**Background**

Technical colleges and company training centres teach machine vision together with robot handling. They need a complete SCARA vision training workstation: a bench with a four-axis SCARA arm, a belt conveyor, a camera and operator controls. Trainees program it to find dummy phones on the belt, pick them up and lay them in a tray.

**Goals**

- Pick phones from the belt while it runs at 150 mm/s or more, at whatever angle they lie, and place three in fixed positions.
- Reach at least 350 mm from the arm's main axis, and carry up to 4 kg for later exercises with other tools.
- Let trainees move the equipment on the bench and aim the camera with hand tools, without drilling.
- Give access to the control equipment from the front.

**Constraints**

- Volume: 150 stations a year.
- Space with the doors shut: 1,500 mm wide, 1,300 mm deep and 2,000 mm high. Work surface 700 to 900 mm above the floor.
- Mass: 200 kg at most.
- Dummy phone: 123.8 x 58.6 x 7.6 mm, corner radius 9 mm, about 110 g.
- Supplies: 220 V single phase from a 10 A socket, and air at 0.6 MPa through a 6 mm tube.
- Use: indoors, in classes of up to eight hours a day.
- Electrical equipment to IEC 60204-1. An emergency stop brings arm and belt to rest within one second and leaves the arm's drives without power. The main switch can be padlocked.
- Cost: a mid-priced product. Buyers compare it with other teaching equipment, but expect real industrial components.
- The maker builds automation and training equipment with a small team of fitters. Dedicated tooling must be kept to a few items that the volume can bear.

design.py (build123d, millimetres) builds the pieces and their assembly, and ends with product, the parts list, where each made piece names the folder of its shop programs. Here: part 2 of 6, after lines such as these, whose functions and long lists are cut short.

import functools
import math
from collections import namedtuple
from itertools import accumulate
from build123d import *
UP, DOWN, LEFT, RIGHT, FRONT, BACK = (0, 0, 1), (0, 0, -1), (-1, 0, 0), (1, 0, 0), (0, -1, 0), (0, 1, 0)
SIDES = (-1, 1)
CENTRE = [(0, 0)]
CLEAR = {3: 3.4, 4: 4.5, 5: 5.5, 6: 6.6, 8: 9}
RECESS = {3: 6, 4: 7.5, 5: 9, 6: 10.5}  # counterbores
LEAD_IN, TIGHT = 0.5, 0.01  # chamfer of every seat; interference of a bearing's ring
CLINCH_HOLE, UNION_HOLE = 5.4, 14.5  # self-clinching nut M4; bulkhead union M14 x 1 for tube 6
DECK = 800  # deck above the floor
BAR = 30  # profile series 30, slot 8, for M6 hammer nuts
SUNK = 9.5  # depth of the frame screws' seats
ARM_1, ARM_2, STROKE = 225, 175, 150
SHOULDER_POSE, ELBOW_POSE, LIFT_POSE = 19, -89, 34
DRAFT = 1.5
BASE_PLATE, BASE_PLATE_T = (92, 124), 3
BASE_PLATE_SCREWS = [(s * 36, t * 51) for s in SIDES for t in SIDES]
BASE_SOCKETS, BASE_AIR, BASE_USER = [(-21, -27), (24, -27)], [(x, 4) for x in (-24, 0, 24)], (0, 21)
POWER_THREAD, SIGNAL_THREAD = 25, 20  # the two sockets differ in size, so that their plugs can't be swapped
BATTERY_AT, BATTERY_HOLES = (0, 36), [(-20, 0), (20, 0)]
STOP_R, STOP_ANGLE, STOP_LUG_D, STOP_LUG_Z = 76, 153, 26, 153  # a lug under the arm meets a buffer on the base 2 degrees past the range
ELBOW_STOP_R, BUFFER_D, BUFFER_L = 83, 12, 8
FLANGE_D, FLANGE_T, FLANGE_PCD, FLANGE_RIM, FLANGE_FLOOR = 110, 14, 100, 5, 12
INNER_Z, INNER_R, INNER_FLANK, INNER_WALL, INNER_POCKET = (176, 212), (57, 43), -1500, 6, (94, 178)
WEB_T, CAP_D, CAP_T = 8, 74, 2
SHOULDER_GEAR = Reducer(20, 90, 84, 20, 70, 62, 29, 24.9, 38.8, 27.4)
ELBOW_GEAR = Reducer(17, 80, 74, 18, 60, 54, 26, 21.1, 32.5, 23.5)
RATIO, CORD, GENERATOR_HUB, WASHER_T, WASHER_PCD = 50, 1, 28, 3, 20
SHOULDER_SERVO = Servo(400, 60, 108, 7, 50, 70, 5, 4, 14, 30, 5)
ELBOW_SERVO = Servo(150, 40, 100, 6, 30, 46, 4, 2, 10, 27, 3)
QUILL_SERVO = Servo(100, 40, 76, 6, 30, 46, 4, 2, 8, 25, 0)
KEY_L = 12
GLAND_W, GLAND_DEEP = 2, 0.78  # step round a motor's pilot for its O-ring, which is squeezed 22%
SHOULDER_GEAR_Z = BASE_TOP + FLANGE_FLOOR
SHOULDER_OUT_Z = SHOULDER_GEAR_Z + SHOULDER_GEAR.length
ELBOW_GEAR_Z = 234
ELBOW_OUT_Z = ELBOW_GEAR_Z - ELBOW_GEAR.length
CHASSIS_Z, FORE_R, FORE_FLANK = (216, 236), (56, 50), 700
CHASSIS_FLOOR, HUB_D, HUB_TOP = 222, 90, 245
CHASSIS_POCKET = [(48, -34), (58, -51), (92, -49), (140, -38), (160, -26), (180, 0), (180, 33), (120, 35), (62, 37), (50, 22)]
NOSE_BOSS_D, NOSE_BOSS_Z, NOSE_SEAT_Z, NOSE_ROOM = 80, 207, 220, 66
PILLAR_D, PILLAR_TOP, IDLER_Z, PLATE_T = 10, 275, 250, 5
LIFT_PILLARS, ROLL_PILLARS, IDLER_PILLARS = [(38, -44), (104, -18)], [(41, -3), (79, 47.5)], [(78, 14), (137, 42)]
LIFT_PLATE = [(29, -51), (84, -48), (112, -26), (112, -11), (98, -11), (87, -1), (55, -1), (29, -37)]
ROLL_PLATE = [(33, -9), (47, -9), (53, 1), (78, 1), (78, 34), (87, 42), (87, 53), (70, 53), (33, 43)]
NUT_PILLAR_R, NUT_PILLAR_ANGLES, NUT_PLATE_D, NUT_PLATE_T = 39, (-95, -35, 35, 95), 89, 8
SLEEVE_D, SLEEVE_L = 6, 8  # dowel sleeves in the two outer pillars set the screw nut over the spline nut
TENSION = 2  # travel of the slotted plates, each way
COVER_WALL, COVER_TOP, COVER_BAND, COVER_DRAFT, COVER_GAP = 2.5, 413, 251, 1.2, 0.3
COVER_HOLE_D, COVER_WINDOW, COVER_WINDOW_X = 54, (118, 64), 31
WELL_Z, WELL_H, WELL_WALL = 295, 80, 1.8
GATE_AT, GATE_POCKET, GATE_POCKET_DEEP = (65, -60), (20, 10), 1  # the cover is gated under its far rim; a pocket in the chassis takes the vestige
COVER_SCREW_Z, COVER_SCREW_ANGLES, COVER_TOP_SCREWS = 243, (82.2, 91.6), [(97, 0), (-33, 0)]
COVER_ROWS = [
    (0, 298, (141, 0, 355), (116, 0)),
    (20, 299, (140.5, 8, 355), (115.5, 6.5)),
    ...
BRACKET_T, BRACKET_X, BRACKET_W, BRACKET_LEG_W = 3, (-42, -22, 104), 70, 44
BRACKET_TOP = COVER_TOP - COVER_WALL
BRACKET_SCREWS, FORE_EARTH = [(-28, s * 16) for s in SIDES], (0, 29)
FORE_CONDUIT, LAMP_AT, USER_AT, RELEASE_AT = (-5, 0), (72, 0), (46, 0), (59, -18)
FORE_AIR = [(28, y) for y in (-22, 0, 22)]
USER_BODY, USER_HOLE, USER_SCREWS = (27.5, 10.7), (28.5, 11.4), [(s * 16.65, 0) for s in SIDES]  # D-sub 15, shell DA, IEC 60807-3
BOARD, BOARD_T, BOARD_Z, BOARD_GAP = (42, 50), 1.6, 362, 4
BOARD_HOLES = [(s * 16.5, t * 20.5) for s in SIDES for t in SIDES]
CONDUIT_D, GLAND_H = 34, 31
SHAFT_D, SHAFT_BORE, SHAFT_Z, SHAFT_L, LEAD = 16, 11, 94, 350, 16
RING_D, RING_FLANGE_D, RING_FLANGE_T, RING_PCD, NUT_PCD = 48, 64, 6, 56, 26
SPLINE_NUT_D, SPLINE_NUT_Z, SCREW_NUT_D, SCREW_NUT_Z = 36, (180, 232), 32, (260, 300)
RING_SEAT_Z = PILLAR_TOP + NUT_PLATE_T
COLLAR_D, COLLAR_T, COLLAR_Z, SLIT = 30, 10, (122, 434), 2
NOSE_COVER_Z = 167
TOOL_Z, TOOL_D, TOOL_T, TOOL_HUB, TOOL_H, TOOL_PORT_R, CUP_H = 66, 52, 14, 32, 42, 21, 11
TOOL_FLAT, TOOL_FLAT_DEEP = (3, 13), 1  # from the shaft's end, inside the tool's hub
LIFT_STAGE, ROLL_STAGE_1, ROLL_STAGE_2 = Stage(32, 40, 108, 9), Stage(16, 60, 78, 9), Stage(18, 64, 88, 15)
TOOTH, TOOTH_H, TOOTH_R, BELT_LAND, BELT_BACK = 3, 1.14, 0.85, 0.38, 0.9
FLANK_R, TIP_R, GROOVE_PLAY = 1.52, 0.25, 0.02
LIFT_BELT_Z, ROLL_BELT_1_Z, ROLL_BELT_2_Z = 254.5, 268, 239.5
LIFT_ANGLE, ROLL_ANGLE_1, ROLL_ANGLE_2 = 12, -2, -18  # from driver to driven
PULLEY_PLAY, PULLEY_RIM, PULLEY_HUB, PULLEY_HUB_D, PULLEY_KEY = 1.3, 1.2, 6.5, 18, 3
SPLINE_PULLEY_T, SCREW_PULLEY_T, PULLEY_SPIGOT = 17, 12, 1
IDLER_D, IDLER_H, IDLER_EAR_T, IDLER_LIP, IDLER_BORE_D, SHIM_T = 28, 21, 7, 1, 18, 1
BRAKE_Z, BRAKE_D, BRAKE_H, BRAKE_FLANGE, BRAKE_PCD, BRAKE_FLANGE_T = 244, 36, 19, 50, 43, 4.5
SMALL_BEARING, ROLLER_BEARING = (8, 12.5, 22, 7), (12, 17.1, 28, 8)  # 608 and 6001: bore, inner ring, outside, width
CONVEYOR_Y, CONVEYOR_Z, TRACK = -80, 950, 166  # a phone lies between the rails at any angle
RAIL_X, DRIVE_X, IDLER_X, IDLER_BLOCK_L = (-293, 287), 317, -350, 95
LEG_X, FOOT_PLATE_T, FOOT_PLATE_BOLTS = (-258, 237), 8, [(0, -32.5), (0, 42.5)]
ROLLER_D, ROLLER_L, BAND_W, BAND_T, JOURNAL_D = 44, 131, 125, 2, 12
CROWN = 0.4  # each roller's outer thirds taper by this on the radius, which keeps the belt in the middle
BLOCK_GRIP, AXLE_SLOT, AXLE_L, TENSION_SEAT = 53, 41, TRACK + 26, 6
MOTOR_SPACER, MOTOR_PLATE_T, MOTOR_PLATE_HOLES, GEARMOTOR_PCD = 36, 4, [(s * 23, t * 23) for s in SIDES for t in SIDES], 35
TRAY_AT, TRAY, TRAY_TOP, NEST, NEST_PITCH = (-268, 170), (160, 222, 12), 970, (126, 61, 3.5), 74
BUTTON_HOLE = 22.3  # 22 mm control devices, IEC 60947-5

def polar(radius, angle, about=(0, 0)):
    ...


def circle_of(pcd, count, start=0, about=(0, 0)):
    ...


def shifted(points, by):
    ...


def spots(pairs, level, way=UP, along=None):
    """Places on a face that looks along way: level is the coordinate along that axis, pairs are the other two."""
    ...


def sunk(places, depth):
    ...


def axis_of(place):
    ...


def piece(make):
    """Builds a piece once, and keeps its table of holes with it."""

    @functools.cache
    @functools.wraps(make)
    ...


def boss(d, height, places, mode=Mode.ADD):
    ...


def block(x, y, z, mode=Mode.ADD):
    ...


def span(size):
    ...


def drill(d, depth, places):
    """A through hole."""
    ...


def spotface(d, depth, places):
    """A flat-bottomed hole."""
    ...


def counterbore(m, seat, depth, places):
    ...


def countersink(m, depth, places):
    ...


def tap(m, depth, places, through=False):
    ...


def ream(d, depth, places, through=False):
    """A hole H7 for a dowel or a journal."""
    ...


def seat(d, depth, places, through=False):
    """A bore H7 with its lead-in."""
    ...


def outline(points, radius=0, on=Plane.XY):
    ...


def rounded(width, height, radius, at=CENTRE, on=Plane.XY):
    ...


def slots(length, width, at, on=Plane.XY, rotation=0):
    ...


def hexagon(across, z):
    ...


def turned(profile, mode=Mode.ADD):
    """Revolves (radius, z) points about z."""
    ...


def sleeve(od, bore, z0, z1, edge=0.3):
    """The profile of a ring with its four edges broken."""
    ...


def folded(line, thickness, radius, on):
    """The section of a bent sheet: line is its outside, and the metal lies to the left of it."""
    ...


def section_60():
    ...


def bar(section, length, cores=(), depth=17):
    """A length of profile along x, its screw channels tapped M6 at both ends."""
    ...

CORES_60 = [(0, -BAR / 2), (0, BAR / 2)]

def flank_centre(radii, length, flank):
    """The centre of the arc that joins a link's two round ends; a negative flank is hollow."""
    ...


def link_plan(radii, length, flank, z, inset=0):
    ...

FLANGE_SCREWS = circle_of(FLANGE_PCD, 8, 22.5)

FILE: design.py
def inner_arm_outside(stock=0):
    """The inner arm as cast, parted at its top, with two pockets, a rib and the stop's lug underneath."""
    z0, z1 = INNER_Z
    lean = math.tan(math.radians(DRAFT))
    with BuildSketch() as pockets:
        add(link_plan(INNER_R, ARM_1, INNER_FLANK, 0, INNER_WALL))
        with Locations((sum(INNER_POCKET) / 2, 0)):
            Rectangle(INNER_POCKET[1] - INNER_POCKET[0], 2 * INNER_R[0], mode=Mode.INTERSECT)
        Rectangle(2 * ARM_1, 4.5, mode=Mode.SUBTRACT)
        fillet(pockets.vertices(), 8)
    with BuildPart() as arm:
        extrude(link_plan(INNER_R, ARM_1, INNER_FLANK, z1 + stock, -stock * lean), z1 - z0 + stock, dir=DOWN, taper=DRAFT)
        fillet(arm.edges().group_by(Axis.Z)[0], 3)
        extrude(Pos(0, 0, z0) * pockets.sketch, z1 - z0 - INNER_WALL, dir=UP, taper=2, mode=Mode.SUBTRACT)
        fillet([e for e in arm.edges() if abs(e.center().Z - z1 + INNER_WALL) < 0.01], 3)
        with Locations(*spots([(STOP_R, 0)], z0, DOWN)):
            taper = (z0 - STOP_LUG_Z) / 2 * lean
            Cone(STOP_LUG_D / 2 + taper, STOP_LUG_D / 2 - taper, z0 - STOP_LUG_Z, align=(Align.CENTER, Align.CENTER, Align.MIN))
        fillet(arm.edges(Select.LAST).filter_by(GeomType.CIRCLE), 2)
    return arm.part


ELBOW_AT, QUILL_AT = (ARM_1, 0), (ARM_2, 0)
HEAD_ROOM_Z = SHOULDER_GEAR_Z + SHOULDER_GEAR.height + 5


def cap_room(gear, at, face, web, way):
    """A ring-shaped room for the output screws' heads, with a seat and a centre post for its cap."""
    top = spots([at], face, way)
    spotface(CAP_D + 0.8, CAP_T, top)
    with BuildSketch(Plane(top[0])) as room:
        Circle(gear.out_pcd / 2 + 3.6)
        Circle(6, mode=Mode.SUBTRACT)
    extrude(room.sketch, -abs(face - web), mode=Mode.SUBTRACT)
    tap(4, 8, sunk(top, CAP_T))
    drill(CLEAR[3], WEB_T, spots(circle_of(gear.out_pcd, 16, about=at), web, way))


@piece
def make_inner_arm():
    z0, z1 = INNER_Z
    casting = inner_arm_outside()
    with BuildPart() as arm:
        add(casting)
        spotface(SHOULDER_GEAR.od + 4, HEAD_ROOM_Z - z0, spots(CENTRE, z0, DOWN))
        seat(SHOULDER_GEAR.out_d, SHOULDER_OUT_Z - HEAD_ROOM_Z, spots(CENTRE, HEAD_ROOM_Z, DOWN))
        seat(ELBOW_GEAR.out_d, z1 - ELBOW_OUT_Z, spots([ELBOW_AT], z1))
        cap_room(SHOULDER_GEAR, (0, 0), z1, SHOULDER_OUT_Z + WEB_T, UP)
        cap_room(ELBOW_GEAR, ELBOW_AT, z0, ELBOW_OUT_Z - WEB_T, DOWN)
    return arm.part


@piece
def make_arm_cap():
    with BuildPart() as cap:
        boss(CAP_D, CAP_T, spots(CENTRE, 0))
        drill(CLEAR[4], CAP_T, spots(CENTRE, CAP_T))
    return cap.part


def on_wall(bearing, inset):
    """The point of the forearm's outline whose outward normal has that bearing, set in by inset."""
    centre = flank_centre(FORE_R, ARM_2, FORE_FLANK)
    nose, tail = (math.degrees(math.atan2(-centre.Y, x - centre.X)) for x in (ARM_2, 0))
    about, radius = (QUILL_AT, FORE_R[1]) if bearing <= nose else ((centre.X, centre.Y), FORE_FLANK) if bearing < tail else ((0, 0), FORE_R[0])
    return polar(radius - inset, bearing, about)


def rim_seats(inset):
    """Where the cover's four rim screws stand."""
    return [Plane((x, s * y, COVER_SCREW_Z), UP, polar(1, s * a)).location for a in COVER_SCREW_ANGLES for x, y in [on_wall(a, inset)] for s in SIDES]


NUT_PILLARS = [polar(NUT_PILLAR_R, a, QUILL_AT) for a in NUT_PILLAR_ANGLES]
DOWELLED = [NUT_PILLARS[0], NUT_PILLARS[-1]]
TALL_PILLARS = NUT_PILLARS + LIFT_PILLARS + ROLL_PILLARS
LUG_INSET, LUG_TOP, RIM_SCREW_INSET = COVER_WALL + 0.8, COVER_SCREW_Z + 6, -0.1


def chassis_outside(stock=0):
    """The forearm's chassis as cast, parted at its floor."""
    z0, z1 = CHASSIS_Z
    lean = math.tan(math.radians(DRAFT))
    with BuildPart() as chassis:
        widest = link_plan(FORE_R, ARM_2, FORE_FLANK, CHASSIS_FLOOR, -0.3)
        extrude(widest, z1 - CHASSIS_FLOOR, dir=UP, taper=1.2)
        extrude(widest, CHASSIS_FLOOR - z0, dir=DOWN, taper=2 * DRAFT)
        fillet(chassis.edges().group_by(Axis.Z)[0], 3)
        with Locations(*spots([QUILL_AT], z0, DOWN)):
            Cone(NOSE_BOSS_D / 2, NOSE_BOSS_D / 2 - (z0 - NOSE_BOSS_Z + stock) / 2, z0 - NOSE_BOSS_Z + stock, align=(Align.CENTER, Align.CENTER, Align.MIN))
        extrude(outline(CHASSIS_POCKET, 6, Plane.XY.offset(z1)), z1 - CHASSIS_FLOOR, dir=DOWN, taper=2, mode=Mode.SUBTRACT)
        with Locations(*spots([QUILL_AT], CHASSIS_FLOOR)):
            Cone(NOSE_ROOM / 2 - 3.5, NOSE_ROOM / 2 - 3, z1 - CHASSIS_FLOOR, align=(Align.CENTER, Align.CENTER, Align.MIN), mode=Mode.SUBTRACT)
        for d, top, points in ((HUB_D, HUB_TOP, CENTRE), (PILLAR_D, PILLAR_TOP, TALL_PILLARS), (PILLAR_D + 1, IDLER_Z, IDLER_PILLARS)):
            with Locations(*spots(points, CHASSIS_FLOOR)):
                Cone(d / 2 + (top - CHASSIS_FLOOR) * lean * 0.75, d / 2 - stock * lean * 0.75, top + stock - CHASSIS_FLOOR, align=(Align.CENTER, Align.CENTER, Align.MIN))
        for place in rim_seats(LUG_INSET + 4.9):  # lugs for the cover
            extrude(rounded(20, 10, 2, on=Plane((place.position.X, place.position.Y, z1), axis_of(place).cross(Vector(UP)), UP)), LUG_TOP - z1, taper=1.2)
    return chassis.part


def servo_holes(servo, at=(0, 0)):
    return circle_of(servo.pcd, servo.screws, 45, at)


@piece
def make_forearm_chassis():
    z0 = CHASSIS_Z[0]
    casting = chassis_outside()
    with BuildPart() as chassis:
        add(casting)
        seat(ELBOW_GEAR.od, ELBOW_GEAR_Z - z0, spots(CENTRE, z0, DOWN))
        spotface(ELBOW_SERVO.pilot + 2 * GLAND_W, GLAND_DEEP, spots(CENTRE, HUB_TOP))
        seat(ELBOW_SERVO.pilot, HUB_TOP - GLAND_DEEP - ELBOW_GEAR_Z, spots(CENTRE, HUB_TOP - GLAND_DEEP), True)
        tap(3, 8, spots(circle_of(ELBOW_GEAR.pcd, 12, 15), ELBOW_GEAR_Z, DOWN))
        tap(4, 7.5, spots([*servo_holes(ELBOW_SERVO), *BRACKET_SCREWS, FORE_EARTH], HUB_TOP))
        spotface(NOSE_ROOM - 1, CHASSIS_Z[1] - NOSE_SEAT_Z, spots([QUILL_AT], CHASSIS_Z[1]))
        seat(RING_D, NOSE_SEAT_Z - NOSE_BOSS_Z, spots([QUILL_AT], NOSE_SEAT_Z), True)
        tap(4, NOSE_SEAT_Z - NOSE_BOSS_Z, spots(circle_of(RING_PCD, 6, about=QUILL_AT), NOSE_SEAT_Z), True)
        tap(3, 8, spots(circle_of(RING_PCD, 3, 30, QUILL_AT), NOSE_BOSS_Z, DOWN))
        ream(SLEEVE_D, SLEEVE_L / 2, spots(DOWELLED, PILLAR_TOP))
        tap(4, 10.5, spots(LIFT_PILLARS + ROLL_PILLARS, PILLAR_TOP) + spots(IDLER_PILLARS, IDLER_Z) + spots(DOWELLED, PILLAR_TOP - SLEEVE_L / 2))
        tap(4, 10.5 + SLEEVE_L / 2, spots(NUT_PILLARS[1:-1], PILLAR_TOP))
        tap(6, CHASSIS_FLOOR - z0, spots([(ELBOW_STOP_R, 0)], z0, DOWN), True)
        tap(3, 6, rim_seats(LUG_INSET))
        extrude(slots(*GATE_POCKET, [GATE_AT], Plane.XY.offset(CHASSIS_Z[1])), -GATE_POCKET_DEEP, mode=Mode.SUBTRACT)
    return chassis.part


def cover_skin(wall=0):
    """The cover's outer body, or with a wall the room inside it: rim band, flank, sloping shoulder, turret and flat top, with blends between."""
    flank = lambda bearing, z: Vector(*on_wall(bearing, 1 + (z - COVER_BAND) * math.tan(math.radians(COVER_DRAFT))), z)
    band = lambda inset, z: [Vector(*on_wall(row[0], inset), z) for row in COVER_ROWS]
    whole = lambda half: half + [Vector(p.X, -p.Y, p.Z) for p in half[-2:0:-1]]

    def set_in(half, by, drop):
        ring = whole(half)
        inward = [Vector(a.Y - b.Y, b.X - a.X).normalized() for a, b in zip([ring[-1], *ring], ring[1:])]
        return [p + n * by - Vector(0, 0, drop) for p, n in zip(half, inward)]

    rim = whole(band(0, 0))
    knots = [0, *accumulate((b - a).length for a, b in zip(rim, [*rim[1:], rim[0]]))]
    wire = lambda half: Wire([Edge.make_spline(whole(half), periodic=True, parameters=knots)])
    bottom = CHASSIS_Z[1] + COVER_GAP
    rings = [band(wall + 0.4, bottom - 1)] if wall else [band(0, bottom), band(0.2, COVER_BAND - 1), band(1, COVER_BAND)]
    crease = set_in([flank(a, z) for a, z, _, _ in COVER_ROWS], wall, wall / 2)
    root = set_in([Vector(p) if p else flank(a, z + 7) for a, z, p, _ in COVER_ROWS], wall, wall / 2)
    top = set_in([Vector(*p, COVER_TOP) if p else flank(a, COVER_TOP) for a, _, _, p in COVER_ROWS], wall, wall)
    faces = [face for a, b in zip(rings, rings[1:]) for face in Shell.make_loft([wire(a), wire(b)], True).faces()]
    edges, last = [rings[-1], crease, root, top, set_in(top, 16, 0)], rings[-1]
    for before, corner, after, reach in zip(edges, edges[1:], edges[2:], (6 - wall * 0.6, 6, 5 - wall)):
        toward = lambda other: [p + (q - p).normalized() * min(reach, 0.35 * (q - p).length) for p, q in zip(corner, other)]
        start, end = toward(before), toward(after)
        middle = [(a + b) / 4 + p / 2 for a, p, b in zip(start, corner, end)]
        faces += Shell.make_loft([wire(last), wire(start)], True).faces() + Shell.make_loft([wire(start), wire(middle), wire(end)]).faces()
        last = end
    return Solid(Shell([*faces, Face(wire(rings[0])), Face(wire(last))])).fix()


def quill_well(wall, z):
    """The drafted well round the quill, which keeps fingers from the belts."""
    r = COVER_HOLE_D / 2 - 0.6 + wall
    return Pos(*QUILL_AT, z) * Cone(r, r + WELL_H * math.tan(math.radians(1)), WELL_H, align=(Align.CENTER, Align.CENTER, Align.MIN))


def cover_room():
    return cover_skin(COVER_WALL) - quill_well(WELL_WALL, WELL_Z)


def cover_openings():
    well = quill_well(0, WELL_Z - 1)
    with BuildPart() as openings:
        add(well)
        extrude(rounded(*COVER_WINDOW, 30, [(COVER_WINDOW_X, 0)], Plane.XY.offset(COVER_TOP + 1)), -6)
        boss(CLEAR[3], -6, spots(COVER_TOP_SCREWS, COVER_TOP + 1))
    return openings.part


@piece
def make_forearm_cover():
    outside, room, openings = cover_skin(), cover_room(), cover_openings()
    with BuildPart() as cover:
        add(outside)
        add([room, openings], mode=Mode.SUBTRACT)
        countersink(3, 4, rim_seats(RIM_SCREW_INSET))
        boss(2.24 * 3 + 0.06, 1, rim_seats(RIM_SCREW_INSET), Mode.SUBTRACT)
    return cover.part


NOSE_FLANGE_T = 7
NOSE_H = NOSE_BOSS_Z - NOSE_COVER_Z
NOSE_PROFILE = [(8.8, 0), (12, 0), (12.5, 0.5), (12.5, 5), (18.5, 5), (19.5, 6), (19.5, 26), (24, 30), (24, NOSE_H - NOSE_FLANGE_T), (30, NOSE_H - NOSE_FLANGE_T), (32, NOSE_H - 5), (32, NOSE_H), (17, NOSE_H), (17, 10), (8.8, 10)]


@piece
def make_nose_cover():
    with BuildPart() as cover:
        turned(NOSE_PROFILE)
        drill(CLEAR[3], NOSE_FLANGE_T, spots(circle_of(RING_PCD, 3, 30), NOSE_H))
    return cover.part


BRACKET_LINE = [(BRACKET_X[2], BRACKET_TOP), (BRACKET_X[0], BRACKET_TOP), (BRACKET_X[0], HUB_TOP), (BRACKET_X[1], HUB_TOP)]
USER_SCREWS_FORE = shifted([(y, x) for x, y in USER_SCREWS], USER_AT)


@piece
def make_forearm_bracket():
    x0, x1, x2 = BRACKET_X
    half = [(x0 - 1, BRACKET_LEG_W / 2), (x1 + 0.5, BRACKET_LEG_W / 2), (x1 + 8, BRACKET_W / 2), (x2 - 24, BRACKET_W / 2), (x2, 14)]
    with BuildPart() as bracket:
        extrude(folded(BRACKET_LINE, BRACKET_T, BRACKET_T, Plane.XZ), BRACKET_W / 2, both=True)
        extrude(outline(half + [(x, -y) for x, y in half[::-1]]), COVER_TOP, mode=Mode.INTERSECT)
        for d, points in ((25.5, [FORE_CONDUIT]), (BUTTON_HOLE, [LAMP_AT]), (UNION_HOLE, FORE_AIR), (10.3, [RELEASE_AT]), (5, BRACKET_SCREWS)):
            drill(d, BRACKET_T, spots(points, BRACKET_TOP))
        extrude(rounded(*USER_HOLE[::-1], 1.5, [USER_AT], Plane.XY.offset(BRACKET_TOP)), -BRACKET_T, mode=Mode.SUBTRACT)
        drill(CLEAR[4], BRACKET_T, spots(BRACKET_SCREWS, HUB_TOP + BRACKET_T))
        tap(3, BRACKET_T, spots(COVER_TOP_SCREWS + USER_SCREWS_FORE, BRACKET_TOP) + spots(shifted(BOARD_HOLES, (0, BOARD_Z)), x0, LEFT), True)
    return bracket.part


@piece
def make_connector_plate():
    with BuildPart() as plate:
        extrude(rounded(*BASE_PLATE, 5), BASE_PLATE_T)
        for d, points in ((CLEAR[4], BASE_PLATE_SCREWS), (POWER_THREAD + 0.5, BASE_SOCKETS[:1]), (SIGNAL_THREAD + 0.5, BASE_SOCKETS[1:]), (UNION_HOLE, BASE_AIR), (CLEAR[3], shifted(BATTERY_HOLES, BATTERY_AT))):
            drill(d, BASE_PLATE_T, spots(points, BASE_PLATE_T))
        extrude(rounded(*USER_HOLE, 1.5, [BASE_USER]), BASE_PLATE_T, mode=Mode.SUBTRACT)
        tap(3, BASE_PLATE_T, spots(shifted(USER_SCREWS, BASE_USER), BASE_PLATE_T), True)
    return plate.part


@piece
def make_brake_board():
    with BuildPart() as board:
        extrude(rounded(*BOARD, 2), BOARD_T)
        drill(3.2, BOARD_T, spots(BOARD_HOLES, BOARD_T))
    return board.part


# ================================================================ arm: drives
SOCKET_H = 6


def servo_sockets(servo):
    """Power and encoder, on the end cap."""
    return [(0, s * servo.frame / 5) for s in SIDES]


def rotor_room(servo, play):
    boss(servo.shaft + play, 4 - servo.length * 0.75, spots(CENTRE, 0), Mode.SUBTRACT if play else Mode.ADD)
    boss(servo.frame / 2 + 10 * play, -servo.length * 0.45 - play, spots(CENTRE, play / 2 - 14), Mode.SUBTRACT if play else Mode.ADD)


@piece
def make_servo(servo):
    """The flange's face is z = 0, the shaft points up."""
    with BuildPart() as motor:
        with BuildSketch():
            Rectangle(servo.frame, servo.frame)
            Circle(servo.frame * 0.665, mode=Mode.INTERSECT)
        extrude(amount=-servo.length)
        with BuildSketch(Plane.XY.offset(-servo.flange)):
            with PolarLocations(servo.pcd / 2 + 6, 4, 45):
                SlotOverall(12 + RECESS[servo.screw] + 0.5, RECESS[servo.screw] + 0.5)
        extrude(amount=-servo.length, mode=Mode.SUBTRACT)
        boss(servo.pilot - 0.02, 2.5, spots(CENTRE, 0))
        extrude(rounded(12, 10, 2, servo_sockets(servo), Plane.XY.offset(-servo.length)), -SOCKET_H)
        boss(servo.shaft + 0.06, 3, spots(CENTRE, 0), Mode.SUBTRACT)
        rotor_room(servo, 0.06)
        drill(CLEAR[servo.screw], servo.flange, spots(servo_holes(servo), 0))
    return motor.part


def key_seat(servo):
    """The key's underside, in the motor's frame."""
    return Pos(servo.shaft / 2 - 0.6 * servo.key, 0, servo.reach - KEY_L / 2 - 1)


@piece
def make_servo_rotor(servo):
    r = servo.shaft / 2
    with BuildPart() as rotor:
        turned([(0, 0), (r, 0), (r, servo.reach - LEAD_IN), (r - LEAD_IN, servo.reach), (0, servo.reach)])
        rotor_room(servo, 0)
        if servo.key:
            extrude(key_seat(servo) * slots(KEY_L, servo.key, CENTRE, Plane.YZ, 90), servo.key, mode=Mode.SUBTRACT)
            tap(4, 10.5, spots(CENTRE, servo.reach))
        else:
            block((r - 0.5, r), span(servo.shaft), (6, servo.reach), Mode.SUBTRACT)
    return rotor.part


def gear_race(gear, play):
    """The crossed roller race between a reducer's housing and its output."""
    r, z = gear.out_d / 2 + play, gear.height / 2 + 1
    return [(r, z - 3), (r + 3, z), (r, z + 3)]


def seal_groove(radius, z, way):
    turned([(radius - 0.7, z), (radius + 0.7, z), (radius + 0.7, z + way * 0.78), (radius - 0.7, z + way * 0.78)], Mode.SUBTRACT)


@piece
def make_reducer_housing(gear):
    """Outer race and flexspline; the motor's side is z = 0."""
    R, r = gear.od / 2 - 0.01, gear.out_d / 2 + 0.05
    with BuildPart() as housing:
        turned([(gear.cup, 0), (R - LEAD_IN, 0), (R, LEAD_IN), (R, gear.height), (r, gear.height), *gear_race(gear, 0.05)[::-1], (r, 2.5), (gear.cup + 0.6, 2.5), (gear.cup + 0.6, gear.length - 1), (gear.cup, gear.length - 1)])
        seal_groove(gear.ring_in, 0, 1)
        drill(CLEAR[3], gear.height, spots(circle_of(gear.pcd, 12, 15), gear.height))
    return housing.part


@piece
def make_reducer_output(gear):
    """Inner race and circular spline."""
    R, r = gear.out_d / 2 - 0.01, gear.cup + 0.65
    with BuildPart() as output:
        turned([(r, 3), (R, 3), *gear_race(gear, -0.01), (R, gear.length - LEAD_IN), (R - LEAD_IN, gear.length), (r, gear.length)])
        seal_groove(gear.ring_out, gear.length, -1)
        tap(3, 19, spots(circle_of(gear.out_pcd, 16), gear.length))
    return output.part


@piece
def make_wave_generator(gear, servo):
    end, r, R = gear.height - 2, servo.shaft / 2, gear.cup - 0.05
    with BuildPart() as generator:
        turned([(r + LEAD_IN, 3), (GENERATOR_HUB / 2, 3), (GENERATOR_HUB / 2, end - 3), (R - 3, end - 3), (R - 3, end + 1), (R, end + 1), (R, gear.length - 1), (GENERATOR_HUB / 2 + 0.5, gear.length - 1), (GENERATOR_HUB / 2 + 0.5, end), (r, end), (r, 3 + LEAD_IN)])
        block((0, r + 0.4 * servo.key + 0.1), span(servo.key), (0, end), Mode.SUBTRACT)
        tap(3, 9, spots(circle_of(WASHER_PCD, 3, 60), end))
    return generator.part


WASHER_PROFILE = sleeve(GENERATOR_HUB - 1, CLEAR[4], 0, WASHER_T)


@piece
def make_generator_washer():
    with BuildPart() as washer:
        turned(WASHER_PROFILE)
        drill(CLEAR[3], WASHER_T, spots(circle_of(WASHER_PCD, 3, 60), WASHER_T))
    return washer.part


FLANGE_PROFILE = [(SHOULDER_SERVO.pilot / 2 + LEAD_IN, GLAND_DEEP), (SHOULDER_SERVO.pilot / 2 + GLAND_W, GLAND_DEEP), (SHOULDER_SERVO.pilot / 2 + GLAND_W, 0), (FLANGE_D / 2 - 0.8, 0), (FLANGE_D / 2 - 0.06, 0.8), (FLANGE_D / 2 - 0.06, FLANGE_T), (SHOULDER_GEAR.od / 2 + LEAD_IN, FLANGE_T),
                  (SHOULDER_GEAR.od / 2, FLANGE_T - LEAD_IN), (SHOULDER_GEAR.od / 2, FLANGE_FLOOR), (SHOULDER_SERVO.pilot / 2, FLANGE_FLOOR), (SHOULDER_SERVO.pilot / 2, GLAND_DEEP + LEAD_IN)]


@piece
def make_shoulder_flange():
    with BuildPart() as flange:
        turned(FLANGE_PROFILE)
        counterbore(4, FLANGE_T - FLANGE_RIM, FLANGE_T, spots(FLANGE_SCREWS, FLANGE_T))
        tap(3, FLANGE_FLOOR, spots(circle_of(SHOULDER_GEAR.pcd, 12, 15), FLANGE_FLOOR), True)
        tap(5, 8, spots(servo_holes(SHOULDER_SERVO), 0, DOWN))  # blind, for they lie inside the seal
    return flange.part


def pitch_radius(teeth):
    return teeth * TOOTH / (2 * math.pi)


def centres(stage):
    """The distance at which a stage's belt is taut."""
    r1, r2, length = pitch_radius(stage.driver), pitch_radius(stage.driven), stage.belt * TOOTH
    c = length / 3
    for _ in range(20):
        a = math.asin((r2 - r1) / c)
        c = (length - r1 * (math.pi - 2 * a) - r2 * (math.pi + 2 * a)) / (2 * math.cos(a))
    return c


LIFT_AT = polar(-centres(LIFT_STAGE), LIFT_ANGLE, QUILL_AT)
IDLER_AT = polar(-centres(ROLL_STAGE_2), ROLL_ANGLE_2, QUILL_AT)
ROLL_AT = polar(-centres(ROLL_STAGE_1), ROLL_ANGLE_1, IDLER_AT)
BRAKE_SCREWS = circle_of(BRAKE_PCD, 3, LIFT_ANGLE)
MOTOR_Z = PILLAR_TOP + PLATE_T


def loop(r1, r2, c, grow):
    a = math.degrees(math.acos((r1 - r2) / c))
    with BuildSketch() as plan:
        with BuildLine():
            ThreePointArc(polar(r1 + grow, a), (-r1 - grow, 0), polar(r1 + grow, -a))
            Line(polar(r1 + grow, -a), polar(r2 + grow, -a, (c, 0)))
            ThreePointArc(polar(r2 + grow, -a, (c, 0)), (c + r2 + grow, 0), polar(r2 + grow, a, (c, 0)))
            Line(polar(r2 + grow, a, (c, 0)), polar(r1 + grow, a))
        make_face()
    return plan.sketch


@piece
def make_toothed_belt(stage):
    """The driver stands at the origin."""
    r1, r2, c = pitch_radius(stage.driver), pitch_radius(stage.driven), centres(stage)
    a, run = math.degrees(math.acos((r1 - r2) / c)), math.sqrt(c * c - (r1 - r2) ** 2)
    teeth = [polar(k * TOOTH, s * (a - 90), polar(r1 - BELT_LAND - TOOTH_H + TOOTH_R, s * a)) for s in SIDES for k in range(3, int(run / TOOTH) - 3)]
    with BuildPart() as belt:
        extrude(loop(r1, r2, c, BELT_BACK), stage.width / 2, both=True)
        extrude(loop(r1, r2, c, -BELT_LAND), stage.width / 2, both=True, mode=Mode.SUBTRACT)
        boss(2 * TOOTH_R, stage.width, spots(teeth, -stage.width / 2))
    return belt.part


def tip_radius(teeth):
    return pitch_radius(teeth) - BELT_LAND


@functools.cache
def section_pulley(teeth):
    """Pulley bar 3GT: each groove has a round root and two curved flanks, and each tooth a radius at its tip."""
    R = tip_radius(teeth)
    with BuildSketch() as groove:
        with BuildLine():
            root = JernArc((R - TOOTH_H - GROOVE_PLAY, 0), (0, 1), TOOTH_R + GROOVE_PLAY, -65)
            flank = JernArc(root @ 1, root % 1, FLANK_R + GROOVE_PLAY, -28)
            Line(flank @ 1, ((flank @ 1).X, 0))
            mirror(about=Plane.XZ)
        make_face()
    with BuildSketch() as section:
        Circle(R)
        with PolarLocations(0, teeth):
            add(groove.sketch, mode=Mode.SUBTRACT)
        fillet([v for v in section.vertices() if math.hypot(v.X, v.Y) > R - 0.01], TIP_R)
    return section.sketch


def toothed(profile, teeth):
    """A length of pulley bar, turned to a profile."""
    extrude(section_pulley(teeth), max(z for _, z in profile), dir=UP)
    turned(profile, Mode.INTERSECT)


def toothed_rim(teeth, height):
    """The rim's part of such a profile: clear of the teeth, with a lead-in for the belt at each end."""
    R = tip_radius(teeth)
    return [(R - LEAD_IN, 0), (R + 0.2, LEAD_IN + 0.2), (R + 0.2, height - LEAD_IN - 0.2), (R - LEAD_IN, height)]


PULLEY_BORE_R = QUILL_SERVO.shaft / 2
PULLEY_KEY_X = PULLEY_BORE_R - 0.6 * PULLEY_KEY, PULLEY_BORE_R + 0.4 * PULLEY_KEY  # the key's underside and its top
KEYWAY_X = PULLEY_KEY_X[1] + 0.2


def hub_screws(z, radii):
    """Two places on a hub, a quarter turn apart: the first over the key or the flat, the second over the round shaft."""
    return spots([(0, z)], radii[0], RIGHT) + spots([(0, z)], radii[1], BACK)


def pulley_height(stage):
    return PULLEY_HUB + 2 * PULLEY_RIM + stage.width + PULLEY_PLAY


def pulley_middle(stage):
    """From a driving pulley's hub end to the middle of its belt."""
    return (PULLEY_HUB + pulley_height(stage)) / 2


@piece
def make_flanged_pulley(stage, keyed=False):
    """The hub's end is z = 0."""
    r, R, hub = PULLEY_BORE_R, tip_radius(stage.driver) + 2, PULLEY_HUB_D / 2
    z, top = PULLEY_HUB + PULLEY_RIM, pulley_height(stage)
    with BuildPart() as pulley:
        turned([(0, 0), (hub, 0), (hub, PULLEY_HUB), (R, PULLEY_HUB), (R, z), (0, z)])
        extrude(Pos(0, 0, z) * section_pulley(stage.driver), top - PULLEY_RIM - z, dir=UP)
        boss(2 * R, -PULLEY_RIM, spots(CENTRE, top))
        boss(2 * r, top, spots(CENTRE, 0), Mode.SUBTRACT)
        if keyed:
            block((0, KEYWAY_X), span(PULLEY_KEY), (0, top), Mode.SUBTRACT)
        tap(3, hub - r + 0.4, hub_screws(PULLEY_HUB / 2, (hub, hub)), True)
    return pulley.part


def nut_pulley_profile(teeth, nut, height):
    """The recess that centres it on the nut is at z = 0."""
    r = SHAFT_D / 2 + 1
    return [(nut / 2, 0), *toothed_rim(teeth, height), (r, height), (r, PULLEY_SPIGOT), (nut / 2, PULLEY_SPIGOT)]


PULLEY_SCREW_SEAT = 3.5


def nut_pulley(teeth, nut, height):
    with BuildPart() as pulley:
        toothed(nut_pulley_profile(teeth, nut, height), teeth)
        counterbore(3, PULLEY_SCREW_SEAT, height - PULLEY_SPIGOT, spots(circle_of(NUT_PCD, 6), height))
    return pulley.part


@piece
def make_spline_pulley():
    return nut_pulley(ROLL_STAGE_2.driven, SPLINE_NUT_D, SPLINE_PULLEY_T)


@piece
def make_screw_pulley():
    return nut_pulley(LIFT_STAGE.driven, SCREW_NUT_D, SCREW_PULLEY_T)


# The intermediate pulley is dished over its housing, so that its belt runs in the plane of the upper bearing
IDLER_TOP = IDLER_Z + IDLER_H
IDLER_PULLEY_Z, IDLER_RIM_T, IDLER_WEB, IDLER_HUB = ROLL_BELT_1_Z - 5.5, 11.5, (36, 4), (20, 10)  # web and hub: across, and high
IDLER_DISH = IDLER_TOP + SHIM_T - IDLER_PULLEY_Z
IDLER_WEB_Z = IDLER_DISH + IDLER_WEB[1]
IDLER_PULLEY_H = IDLER_WEB_Z + IDLER_HUB[1]

IDLER_SCREW_Z = IDLER_WEB_Z + IDLER_HUB[1] / 2
IDLER_PULLEY_PROFILE = [(IDLER_D / 2 + 1, 0), *toothed_rim(ROLL_STAGE_1.driven, IDLER_RIM_T), (IDLER_WEB[0] / 2, IDLER_RIM_T), (IDLER_WEB[0] / 2, IDLER_WEB_Z), (IDLER_HUB[0] / 2, IDLER_WEB_Z),
                        (IDLER_HUB[0] / 2, IDLER_PULLEY_H - LEAD_IN), (IDLER_HUB[0] / 2 - LEAD_IN, IDLER_PULLEY_H), (PULLEY_BORE_R, IDLER_PULLEY_H), (PULLEY_BORE_R, IDLER_DISH + 0.3), (PULLEY_BORE_R + 0.3, IDLER_DISH), (IDLER_D / 2 + 1, IDLER_DISH)]


@piece
def make_intermediate_pulley():
    hub = IDLER_HUB[0] / 2
    with BuildPart() as pulley:
        toothed(IDLER_PULLEY_PROFILE, ROLL_STAGE_1.driven)
        block((0, KEYWAY_X), span(PULLEY_KEY), (IDLER_DISH, IDLER_PULLEY_H), Mode.SUBTRACT)
        tap(3, hub - PULLEY_BORE_R + 0.4, hub_screws(IDLER_SCREW_Z, (hub, hub)), True)
    return pulley.part


IDLER_SHAFT_Z = ROLL_BELT_2_Z - pulley_middle(ROLL_STAGE_2)
IDLER_SHAFT_L = IDLER_PULLEY_Z + IDLER_PULLEY_H - IDLER_SHAFT_Z
IDLER_COLLAR = pulley_height(ROLL_STAGE_2), IDLER_Z + IDLER_LIP - IDLER_SHAFT_Z
IDLER_COLLAR_R = 5.5
IDLER_SHAFT_R = (SMALL_BEARING[0] + TIGHT) / 2, SMALL_BEARING[0] / 2 - 0.01  # ground: under the bearings, and in the pulleys
IDLER_SHAFT_PROFILE = [(0, 0), (3.5, 0), (IDLER_SHAFT_R[1], LEAD_IN), (IDLER_SHAFT_R[1], IDLER_COLLAR[0]), *[(IDLER_COLLAR_R, z) for z in IDLER_COLLAR], (IDLER_SHAFT_R[0], IDLER_COLLAR[1]),
                       *[(r, IDLER_TOP - IDLER_SHAFT_Z) for r in IDLER_SHAFT_R], (IDLER_SHAFT_R[1], IDLER_SHAFT_L - LEAD_IN), (3.5, IDLER_SHAFT_L), (0, IDLER_SHAFT_L)]
IDLER_KEYS = [Pos(PULLEY_KEY_X[0], 0, z) for z in (KEY_L / 2 + 1, IDLER_SHAFT_L - KEY_L / 2 - 1)]


@piece
def make_intermediate_shaft():
    with BuildPart() as shaft:
        turned(IDLER_SHAFT_PROFILE)
        for key in IDLER_KEYS:
            extrude(key * slots(KEY_L, PULLEY_KEY, CENTRE, Plane.YZ, 90), PULLEY_KEY, mode=Mode.SUBTRACT)
    return shaft.part


@piece
def make_bearing_spacer():
    with BuildPart() as spacer:
        turned(SPACER_PROFILE)
    return spacer.part


SPACER_PROFILE = sleeve(SMALL_BEARING[2] - 0.1, IDLER_BORE_D, 0, IDLER_H - IDLER_LIP - 2 * SMALL_BEARING[3], 0.2)


@piece
def make_intermediate_housing():
    a, b = shifted(IDLER_PILLARS, (-IDLER_AT[0], -IDLER_AT[1]))
    with BuildPart() as housing:
        extrude(outline([(a[0] - 8, a[1] - 6), (-2, -15.5), (10, -12.5), (b[0] + 8, b[1] - 6), (b[0] + 8, b[1] + 6), (b[0] - 10, b[1] + 6), (a[0] - 8, a[1] + 6)], 3), IDLER_EAR_T)
        boss(IDLER_D, IDLER_H, spots(CENTRE, 0))
        seat(SMALL_BEARING[2] - TIGHT, IDLER_H - IDLER_LIP, spots(CENTRE, IDLER_H))
        drill(IDLER_BORE_D, IDLER_LIP, spots(CENTRE, IDLER_LIP))
        extrude(slots(CLEAR[4] + 2 * TENSION, CLEAR[4], [a, b]), IDLER_EAR_T, mode=Mode.SUBTRACT)
    return housing.part


def motor_plate(points, motor, pillars, brake=()):
    with BuildPart() as plate:
        extrude(outline(points, 4), PLATE_T)
        seat(QUILL_SERVO.pilot, PLATE_T, spots([motor], PLATE_T), True)
        extrude(slots(CLEAR[4] + 2 * TENSION, CLEAR[4], pillars), PLATE_T, mode=Mode.SUBTRACT)
        tap(4, PLATE_T, spots(servo_holes(QUILL_SERVO, motor), PLATE_T), True)
        if brake:
            tap(3, PLATE_T, spots(shifted(brake, motor), PLATE_T), True)
    return plate.part


@piece
def make_lift_motor_plate():
    return motor_plate(LIFT_PLATE, LIFT_AT, LIFT_PILLARS, BRAKE_SCREWS)


@piece
def make_roll_motor_plate():
    return motor_plate(ROLL_PLATE, ROLL_AT, ROLL_PILLARS)


NUT_PLATE_PROFILE = sleeve(NUT_PLATE_D, RING_D, 0, NUT_PLATE_T, LEAD_IN)


@piece
def make_nut_plate():
    with BuildPart() as plate:
        turned(NUT_PLATE_PROFILE)
        drill(CLEAR[4], NUT_PLATE_T, spots(shifted(NUT_PILLARS, (-ARM_2, 0)), 0, DOWN))
        ream(SLEEVE_D, SLEEVE_L / 2 + 0.2, spots(shifted(DOWELLED, (-ARM_2, 0)), 0, DOWN))
        tap(4, NUT_PLATE_T, spots(circle_of(RING_PCD, 6), 0, DOWN), True)
    return plate.part


@piece
def make_dowel_sleeve():
    with BuildPart() as dowel:
        turned(sleeve(SLEEVE_D, 4.3, 0, SLEEVE_L))
    return dowel.part


@piece
def make_brake():
    """Its flange's top is z = 0."""
    with BuildPart() as brake:
        turned([(7.5, 0), (BRAKE_FLANGE / 2, 0), (BRAKE_FLANGE / 2, -BRAKE_FLANGE_T), (BRAKE_D / 2, -BRAKE_FLANGE_T), (BRAKE_D / 2, -BRAKE_H), (7.5, -BRAKE_H), (7.5, -7.05), (16, -7.05), (16, -3.95), (7.5, -3.95)])
        drill(CLEAR[3], BRAKE_FLANGE_T, spots(BRAKE_SCREWS, 0))
    return brake.part


BRAKE_HUB_L = 11


@piece
def make_brake_disc():
    with BuildPart() as disc:
        turned([(3, 0), (7, 0), (7, -4), (15.5, -4), (15.5, -7), (7, -7), (7, -BRAKE_HUB_L), (3, -BRAKE_HUB_L)])
        block((2.5, 4), span(6), (-BRAKE_HUB_L, 0))
    return disc.part


LIFT_PULLEY_Z, ROLL_PULLEY_Z = LIFT_BELT_Z + pulley_middle(LIFT_STAGE), ROLL_BELT_1_Z - pulley_middle(ROLL_STAGE_1)
BRAKE_SHAFT_H = MOTOR_Z - QUILL_SERVO.reach - 0.5 - BRAKE_Z
BRAKE_COLLAR, BRAKE_COLLAR_R, BRAKE_FLAT = (0.5, LIFT_PULLEY_Z - pulley_height(LIFT_STAGE) - BRAKE_Z), 5.5, 2.49
BRAKE_SHAFT_R = 3 - TIGHT, 4 + 1.25 * TIGHT  # ground: the brake's hub slides on, so that the belt can be changed; the pulley is pressed on
BRAKE_SHAFT_PROFILE = [(0, -BRAKE_HUB_L), (2.6, -BRAKE_HUB_L), (BRAKE_SHAFT_R[0], 0.4 - BRAKE_HUB_L), (BRAKE_SHAFT_R[0], BRAKE_COLLAR[0]), *[(BRAKE_COLLAR_R, z) for z in BRAKE_COLLAR],
                       (BRAKE_SHAFT_R[1], BRAKE_COLLAR[1]), (BRAKE_SHAFT_R[1], BRAKE_SHAFT_H - 0.5), (3.6, BRAKE_SHAFT_H), (0, BRAKE_SHAFT_H)]


@piece
def make_brake_shaft():
    with BuildPart() as shaft:
        turned(BRAKE_SHAFT_PROFILE)
        block((BRAKE_FLAT, BRAKE_COLLAR_R), span(8), (-BRAKE_HUB_L, 0), Mode.SUBTRACT)
    return shaft.part


def nut_race(d, z, play):
    return [(d / 2 + play, z - 2), (d / 2 + 2 + play, z), (d / 2 + play, z + 2)]


@piece
def make_nut_ring(nut, below):
    """The support bearing of a rotary nut; its flange's underside is z = 0."""
    r, R = nut / 2 + 0.04, RING_D / 2 - 0.01
    with BuildPart() as ring:
        turned([(r, -below), (R - LEAD_IN, -below), (R, LEAD_IN - below), (R, 0), (RING_FLANGE_D / 2, 0), (RING_FLANGE_D / 2, RING_FLANGE_T), (r, RING_FLANGE_T), *nut_race(nut, -4, 0.04)[::-1]])
        drill(CLEAR[4], RING_FLANGE_T, spots(circle_of(RING_PCD, 6), RING_FLANGE_T))
    return ring.part


SPLINES = circle_of(SHAFT_D + 0.6, 3, 20)


@piece
def make_spline_nut():
    (z0, z1), r, R = SPLINE_NUT_Z, SHAFT_D / 2 + 0.02, SPLINE_NUT_D / 2 - 0.01
    with BuildPart() as nut:
        turned([(r, z0), (15.5, z0), (15.5, NOSE_BOSS_Z + 1), (R, NOSE_BOSS_Z + 1), *nut_race(SPLINE_NUT_D, NOSE_SEAT_Z - 4, -0.01), (R, z1), (r, z1)])
        boss(2.34, z1 - z0, spots(SPLINES, z0))  # the rows of balls
        tap(3, 9, spots(circle_of(NUT_PCD, 6), z1))
    return nut.part


@piece
def make_screw_nut():
    (z0, z1), r, R = SCREW_NUT_Z, SHAFT_D / 2 + 0.02, SCREW_NUT_D / 2 - 0.01
    with BuildPart() as nut:
        turned([(r, z0), (R, z0), *nut_race(SCREW_NUT_D, RING_SEAT_Z - 4, -0.01), (R, z1), (r, z1)])
        tap(3, 9, spots(circle_of(NUT_PCD, 6), z0, DOWN))
    return nut.part


# The upper stop collar lands on this cap 1 mm past the stroke's end
QUILL_CAP_GRIP, QUILL_CAP_R, QUILL_CAP_BORE = 7, 22.5, SCREW_NUT_D / 2 + 0.05
QUILL_CAP_H = COLLAR_Z[1] + LIFT_POSE - STROKE - 1 - SCREW_NUT_Z[1] + QUILL_CAP_GRIP
QUILL_CAP_PROFILE = [(QUILL_CAP_BORE + LEAD_IN, 0), (QUILL_CAP_R - 0.3, 0), (QUILL_CAP_R, 0.3), (QUILL_CAP_R, QUILL_CAP_GRIP + 3), (COLLAR_D / 2, QUILL_CAP_H), (9.5, QUILL_CAP_H), (9, QUILL_CAP_H - 0.5), (9, QUILL_CAP_GRIP), (QUILL_CAP_BORE, QUILL_CAP_GRIP), (QUILL_CAP_BORE, LEAD_IN)]


@piece
def make_quill_buffer():
    with BuildPart() as buffer:
        turned(QUILL_CAP_PROFILE)
        for way in (FRONT, BACK):
            tap(3, QUILL_CAP_R - QUILL_CAP_BORE + 0.2, spots([(0, QUILL_CAP_GRIP / 2)], way[1] * QUILL_CAP_R, way), True)
    return buffer.part


@piece
def make_quill():
    """Hollow shaft 16 h7, with three spline grooves, a ball track and a flat for the tool."""
    start, turns = 44, 18
    path = Wire([Edge.make_helix(LEAD, LEAD, SHAFT_D / 2 + 0.5)])
    track = Solid.sweep(Face(Wire.make_circle(1.2, Plane(path @ 0, z_dir=path % 0))), path, is_frenet=True)
    with BuildPart() as quill:
        turned(sleeve(SHAFT_D, SHAFT_BORE, 0, SHAFT_L, LEAD_IN))
        boss(2.4, SHAFT_L, spots(SPLINES, 0), Mode.SUBTRACT)
        for k in range(turns):
            add(Pos(0, 0, start + k * LEAD) * Rot(0, 0, 20) * track, mode=Mode.SUBTRACT)
        block(span(SHAFT_D), (SHAFT_D / 2 - TOOL_FLAT_DEEP, SHAFT_D), TOOL_FLAT, Mode.SUBTRACT)
    return quill.part


def pinch(m, place, over, grip, thread, gap, through=True):
    """A screw across a slit: place is the head's seat, over the metal above it, grip the way to the slit's middle."""
    spotface(RECESS[m], over, sunk(place, -over))
    drill(CLEAR[m], grip, place)
    tap(m, thread - gap / 2, sunk(place, grip + gap / 2), through)


COLLAR_PROFILE = sleeve(COLLAR_D, SHAFT_D + 0.02, 0, COLLAR_T, LEAD_IN)
COLLAR_GRIP = 5.5
COLLAR_SCREW = spots([(11.3, COLLAR_T / 2)], COLLAR_GRIP, BACK)


@piece
def make_stop_collar():
    with BuildPart() as collar:
        turned(COLLAR_PROFILE)
        block((0, COLLAR_D), span(SLIT), (0, COLLAR_T), Mode.SUBTRACT)
        pinch(3, COLLAR_SCREW, 9, COLLAR_GRIP, 12, SLIT)
    return collar.part


TOOL_SEAT = SHAFT_Z - TOOL_Z
TOOL_PROFILE = [(0, 0), (TOOL_D / 2 - 1, 0), (TOOL_D / 2, 1), (TOOL_D / 2, TOOL_T - 1), (TOOL_D / 2 - 1, TOOL_T), (TOOL_HUB / 2, TOOL_T), (TOOL_HUB / 2, TOOL_H - 1), (TOOL_HUB / 2 - 1, TOOL_H),
                (SHAFT_D / 2 + LEAD_IN, TOOL_H), (SHAFT_D / 2 + 0.01, TOOL_H - LEAD_IN), (SHAFT_D / 2 + 0.01, TOOL_SEAT), (6, TOOL_SEAT), (6, TOOL_T + 1), (0, TOOL_T + 1)]
TOOL_SCREW = spots([(11.7, TOOL_H - 7)], 4.5, BACK)
TOOL_SET_SCREW = spots([(0, TOOL_SEAT + sum(TOOL_FLAT) / 2)], TOOL_HUB / 2, BACK)  # on the shaft's flat: it clocks the tool, and the flat's end keeps it on
TOOL_PORTS = spots([(0, s * TOOL_PORT_R) for s in SIDES], TOOL_T)
TOOL_PLUGS = [place for way in (FRONT, BACK) for place in spots([(0, TOOL_T / 2)], way[1] * TOOL_D / 2, way)]
TOOL_SLIT, TOOL_WINDOW_Z = 3, TOOL_T + 9


@piece
def make_suction_tool():
    with BuildPart() as tool:
        turned(TOOL_PROFILE)
        drill(12, TOOL_HUB / 2, spots([(0, TOOL_WINDOW_Z)], TOOL_HUB / 2, RIGHT))  # lets the tubes out of the shaft
        block((0, TOOL_HUB), span(TOOL_SLIT), (TOOL_SEAT, TOOL_H), Mode.SUBTRACT)
        pinch(4, TOOL_SCREW, 10, 4.5, 13, TOOL_SLIT)
        tap(5, (TOOL_HUB - SHAFT_D) / 2 + 0.5, TOOL_SET_SCREW, True)
        drill(2.5, TOOL_D / 2, TOOL_PLUGS)  # air passage
        tap(3, 3.3, TOOL_PLUGS)
        tap(5, 5.7, TOOL_PORTS + spots(CENTRE, 0, DOWN))
    return tool.part


@piece
def make_suction_cup():
    with BuildPart() as cup:
        turned([(1, 4.5), (2.5, 4.5), (2.5, 0), (4.3, 0), (4.3, -6), (7.5, -CUP_H + 0.6), (7.5, -CUP_H), (6.8, -CUP_H), (1, -CUP_H + 2)])
    return cup.part


@piece
def make_push_in_fitting():
    with BuildPart() as fitting:
        turned([(1.2, -4), (2.5, -4), (2.5, 0), (4.5, 0), (4.5, 11), (3.2, 11), (3.2, 12.5), (4.4, 12.5), (4.4, 14), (2.05, 14), (2.05, 2), (1.2, 2)])
    return fitting.part


@piece
def make_air_port():
    """A bulkhead union M14 x 1 for tube 6."""
    with BuildPart() as port:
        extrude(hexagon(17, 0), 4)
        turned([(0, -16), (7, -16), (7, 9), (4.5, 9), (4.5, 11), (5.6, 11), (5.6, 12.5), (0, 12.5)])
        boss(6.1, 28.5, spots(CENTRE, -16), Mode.SUBTRACT)
    return port.part


@piece
def make_tube_y():
    with BuildPart() as splitter:
        boss(11, 18, spots(CENTRE, 0))
        extrude(slots(21, 10.5, CENTRE, Plane.XY.offset(16)), 6)
        boss(10, 16, spots([(-5.3, 0), (5.3, 0)], 22))
    return splitter.part


@piece
def make_conduit_gland():
    with BuildPart() as gland:
        turned([(10.5, -10), (12.5, -10), (12.5, 0), (18, 0), (18, 7), (21, 9), (21, GLAND_H - 3), (19, GLAND_H), (CONDUIT_D / 2 + 0.3, GLAND_H), (CONDUIT_D / 2 + 0.3, 14), (10.5, 10)])
        boss(8, GLAND_H, spots(circle_of(48, 8), 7), Mode.SUBTRACT)
    return gland.part


@piece
def make_arm_lamp():
    with BuildPart() as lamp:
        with BuildSketch(Plane.XZ):
            with BuildLine():
                Polyline((0, 20), (0, -18), (11, -18), (11, 0), (14, 0), (14, 6), (12.5, 7))
                RadiusArc((12.5, 7), (0, 20), -13)
            make_face()
        revolve(axis=Axis.Z)
    return lamp.part


@piece
def make_release_button():
    with BuildPart() as button:
        turned([(0, -14), (5, -14), (5, 0), (5.8, 0), (5.8, 4), (3.5, 4), (3.5, 7), (0, 7)])
    return button.part


@piece
def make_user_socket():
    with BuildPart() as socket:
        extrude(rounded(39, 12.5, 1.5), 1)
        extrude(rounded(*USER_BODY, 2), -8)
        extrude(rounded(24.7, 7.9, 2.5), 7)
        drill(3.1, 1, spots(USER_SCREWS, 1))
    return socket.part


@piece
def make_jack_post():
    """Holds a D-sub socket, and takes the locking screw of its plug."""
    with BuildPart() as post:
        extrude(hexagon(5, 0), 5)
        boss(3, -5, spots(CENTRE, 0))
        boss(2.3, -4, spots(CENTRE, 5), Mode.SUBTRACT)
    return post.part


@piece
def make_base_socket(thread):
    r = thread / 2
    with BuildPart() as socket:
        turned([(0, -14), (r, -14), (r, 0), (r + 3, 0), (r + 3, 3), (r + 1, 3), (r + 1, 8), (r + 3, 8), (r + 3, 26), (r - 1, 40), (0, 40)])
    return socket.part


@piece
def make_battery():
    """The holder; its cell, 25 long, lies between the two screws."""
    with BuildPart() as battery:
        extrude(rounded(56, 17, 3), -19)
        tap(3, 8, spots(BATTERY_HOLES, 0))
    return battery.part


# ================================================================ conveyor
LEG_H = CONVEYOR_Z - BAR - DECK - FOOT_PLATE_T
LEG_SCREW_X = [x + s * BAR / 2 for x in LEG_X for s in SIDES]
RAIL_L, RAIL_MID = RAIL_X[1] - RAIL_X[0], sum(RAIL_X) / 2
LEG_CORES = [(s * BAR / 2, t * TRACK / 2) for s in SIDES for t in SIDES]
INSIDE = (TRACK - BAR) / 2  # from the conveyor's middle to its rails


@piece
def make_conveyor_rail():
    with BuildPart() as rail:
        bar(section_60(), RAIL_L, CORES_60, 13.7)
        counterbore(6, SUNK, 2 * BAR, spots([(x - RAIL_MID, 0) for x in LEG_SCREW_X], BAR))
    return rail.part


def leg(length):
    with BuildPart() as support:
        bar(section_60(), length, CORES_60)
    return support.part


@piece
def make_conveyor_leg():
    return leg(LEG_H)


TRAY_LEG_H = TRAY_TOP - TRAY[2] - DECK - FOOT_PLATE_T


@piece
def make_tray_leg():
    return leg(TRAY_LEG_H)


@piece
def make_foot_plate():
    with BuildPart() as plate:
        extrude(rounded(2 * BAR, TRACK + BAR, 2), FOOT_PLATE_T)
        drill(CLEAR[6], FOOT_PLATE_T, spots(FOOT_PLATE_BOLTS, FOOT_PLATE_T))
        countersink(6, FOOT_PLATE_T, spots(LEG_CORES, 0, DOWN))
    return plate.part


def bearing_block(motor):
    """About the roller's axis; the bearing sits in the face z = 0."""
    with BuildPart() as end:
        block(span(2 * BAR), span(2 * BAR), (-BAR, 0))
        seat(ROLLER_BEARING[2] - TIGHT, ROLLER_BEARING[3], spots(CENTRE, 0))
        drill(20, BAR, spots(CENTRE, 0))
        counterbore(6, 2 * BAR - BLOCK_GRIP, 2 * BAR, spots([(s * BAR / 2, -BAR / 2) for s in SIDES], BAR, RIGHT))
        if motor:
            tap(4, 8, spots(MOTOR_PLATE_HOLES, -BAR, DOWN))
    return end.part


@piece
def make_drive_block():
    return bearing_block(False)


@piece
def make_motor_block():
    return bearing_block(True)


IDLER_END = RAIL_X[0] - IDLER_BLOCK_L - IDLER_X


@piece
def make_idler_block():
    """About the middle of the axle's slot."""
    with BuildPart() as end:
        block((IDLER_END, IDLER_END + IDLER_BLOCK_L), span(2 * BAR), span(BAR))
        extrude(slots(AXLE_SLOT, JOURNAL_D + 0.06, CENTRE), BAR, both=True, mode=Mode.SUBTRACT)
        counterbore(6, IDLER_BLOCK_L - BLOCK_GRIP, IDLER_BLOCK_L, spots([(s * BAR / 2, 0) for s in SIDES], IDLER_END, LEFT))
        counterbore(5, TENSION_SEAT, 2 - IDLER_END - AXLE_SLOT / 2, spots(CENTRE, IDLER_END, LEFT))
    return end.part


COUPLING_Y, COUPLING_L = INSIDE + BAR + 2, 30
DRIVE_END = COUPLING_Y + 14
JOURNAL_R = (JOURNAL_D + TIGHT) / 2, JOURNAL_D / 2 - 0.01  # ground: under a bearing, and on the way to it
CROWNED = [(ROLLER_D / 2, ROLLER_L / 6), (ROLLER_D / 2 - CROWN, ROLLER_L / 2 - 1), (ROLLER_D / 2 - CROWN - 1, ROLLER_L / 2)]
ROLLER_HALF = [*CROWNED, (8, ROLLER_L / 2), (8, INSIDE), (JOURNAL_R[0], INSIDE), *[(r, INSIDE + ROLLER_BEARING[3]) for r in JOURNAL_R]]
DRIVE_ROLLER_PROFILE = [(0, 6 - INSIDE - BAR), (5.5, 6 - INSIDE - BAR), (JOURNAL_R[1], 6.5 - INSIDE - BAR), *[(r, -z) for r, z in ROLLER_HALF[::-1]], *ROLLER_HALF, (JOURNAL_R[1], DRIVE_END - LEAD_IN), (5.5, DRIVE_END), (0, DRIVE_END)]


@piece
def make_drive_roller():
    with BuildPart() as roller:
        turned(DRIVE_ROLLER_PROFILE)
        block((5, 7), span(JOURNAL_D), (COUPLING_Y, DRIVE_END), Mode.SUBTRACT)
    return roller.part


IDLER_SEAT, IDLER_BORE = ROLLER_L / 2 - ROLLER_BEARING[3], ROLLER_BEARING[2] - 2 * TIGHT  # its outer rings turn, and sit tighter
IDLER_HALF = [*CROWNED, (IDLER_BORE / 2 + LEAD_IN, ROLLER_L / 2), (IDLER_BORE / 2, ROLLER_L / 2 - LEAD_IN), (IDLER_BORE / 2, IDLER_SEAT), (12, IDLER_SEAT)]
IDLER_ROLLER_PROFILE = [*[(r, -z) for r, z in IDLER_HALF[::-1]], *IDLER_HALF]
AXLE_HALF = [(7.5, IDLER_SEAT), (JOURNAL_R[0], IDLER_SEAT), *[(r, ROLLER_L / 2) for r in JOURNAL_R], (JOURNAL_R[1], AXLE_L / 2 - LEAD_IN), (5.5, AXLE_L / 2), (0, AXLE_L / 2)]
AXLE_PROFILE = [*[(r, -z) for r, z in AXLE_HALF[::-1]], *AXLE_HALF]


@piece
def make_idler_roller():
    with BuildPart() as roller:
        turned(IDLER_ROLLER_PROFILE)
    return roller.part


@piece
def make_idler_axle():
    with BuildPart() as axle:
        turned(AXLE_PROFILE)
        tap(5, JOURNAL_D, spots([(0, s * TRACK / 2) for s in SIDES], -JOURNAL_D / 2, LEFT), True)
    return axle.part


COUPLING_D, COUPLING_SCREWS = 22, (7, 23)
COUPLING_PROFILE = [(6.4, 0), (10.5, 0), (COUPLING_D / 2, LEAD_IN), (COUPLING_D / 2, COUPLING_L - LEAD_IN), (10.5, COUPLING_L), (4.4, COUPLING_L), (4.01, COUPLING_L - 0.4), (4.01, 15), (6.01, 15), (6.01, 0.4)]


@piece
def make_roller_coupling():
    with BuildPart() as coupling:
        turned(COUPLING_PROFILE)
        tap(4, COUPLING_D / 2 - 3.4, spots([(0, z) for z in COUPLING_SCREWS], COUPLING_D / 2, RIGHT), True)
    return coupling.part


@piece
def make_gearmotor_plate():
    with BuildPart() as plate:
        extrude(rounded(2 * BAR, 2 * BAR, 5), MOTOR_PLATE_T)
        drill(25.2, MOTOR_PLATE_T, spots(CENTRE, MOTOR_PLATE_T))
        drill(CLEAR[4], MOTOR_PLATE_T, spots(MOTOR_PLATE_HOLES + circle_of(GEARMOTOR_PCD, 4), MOTOR_PLATE_T))
    return plate.part
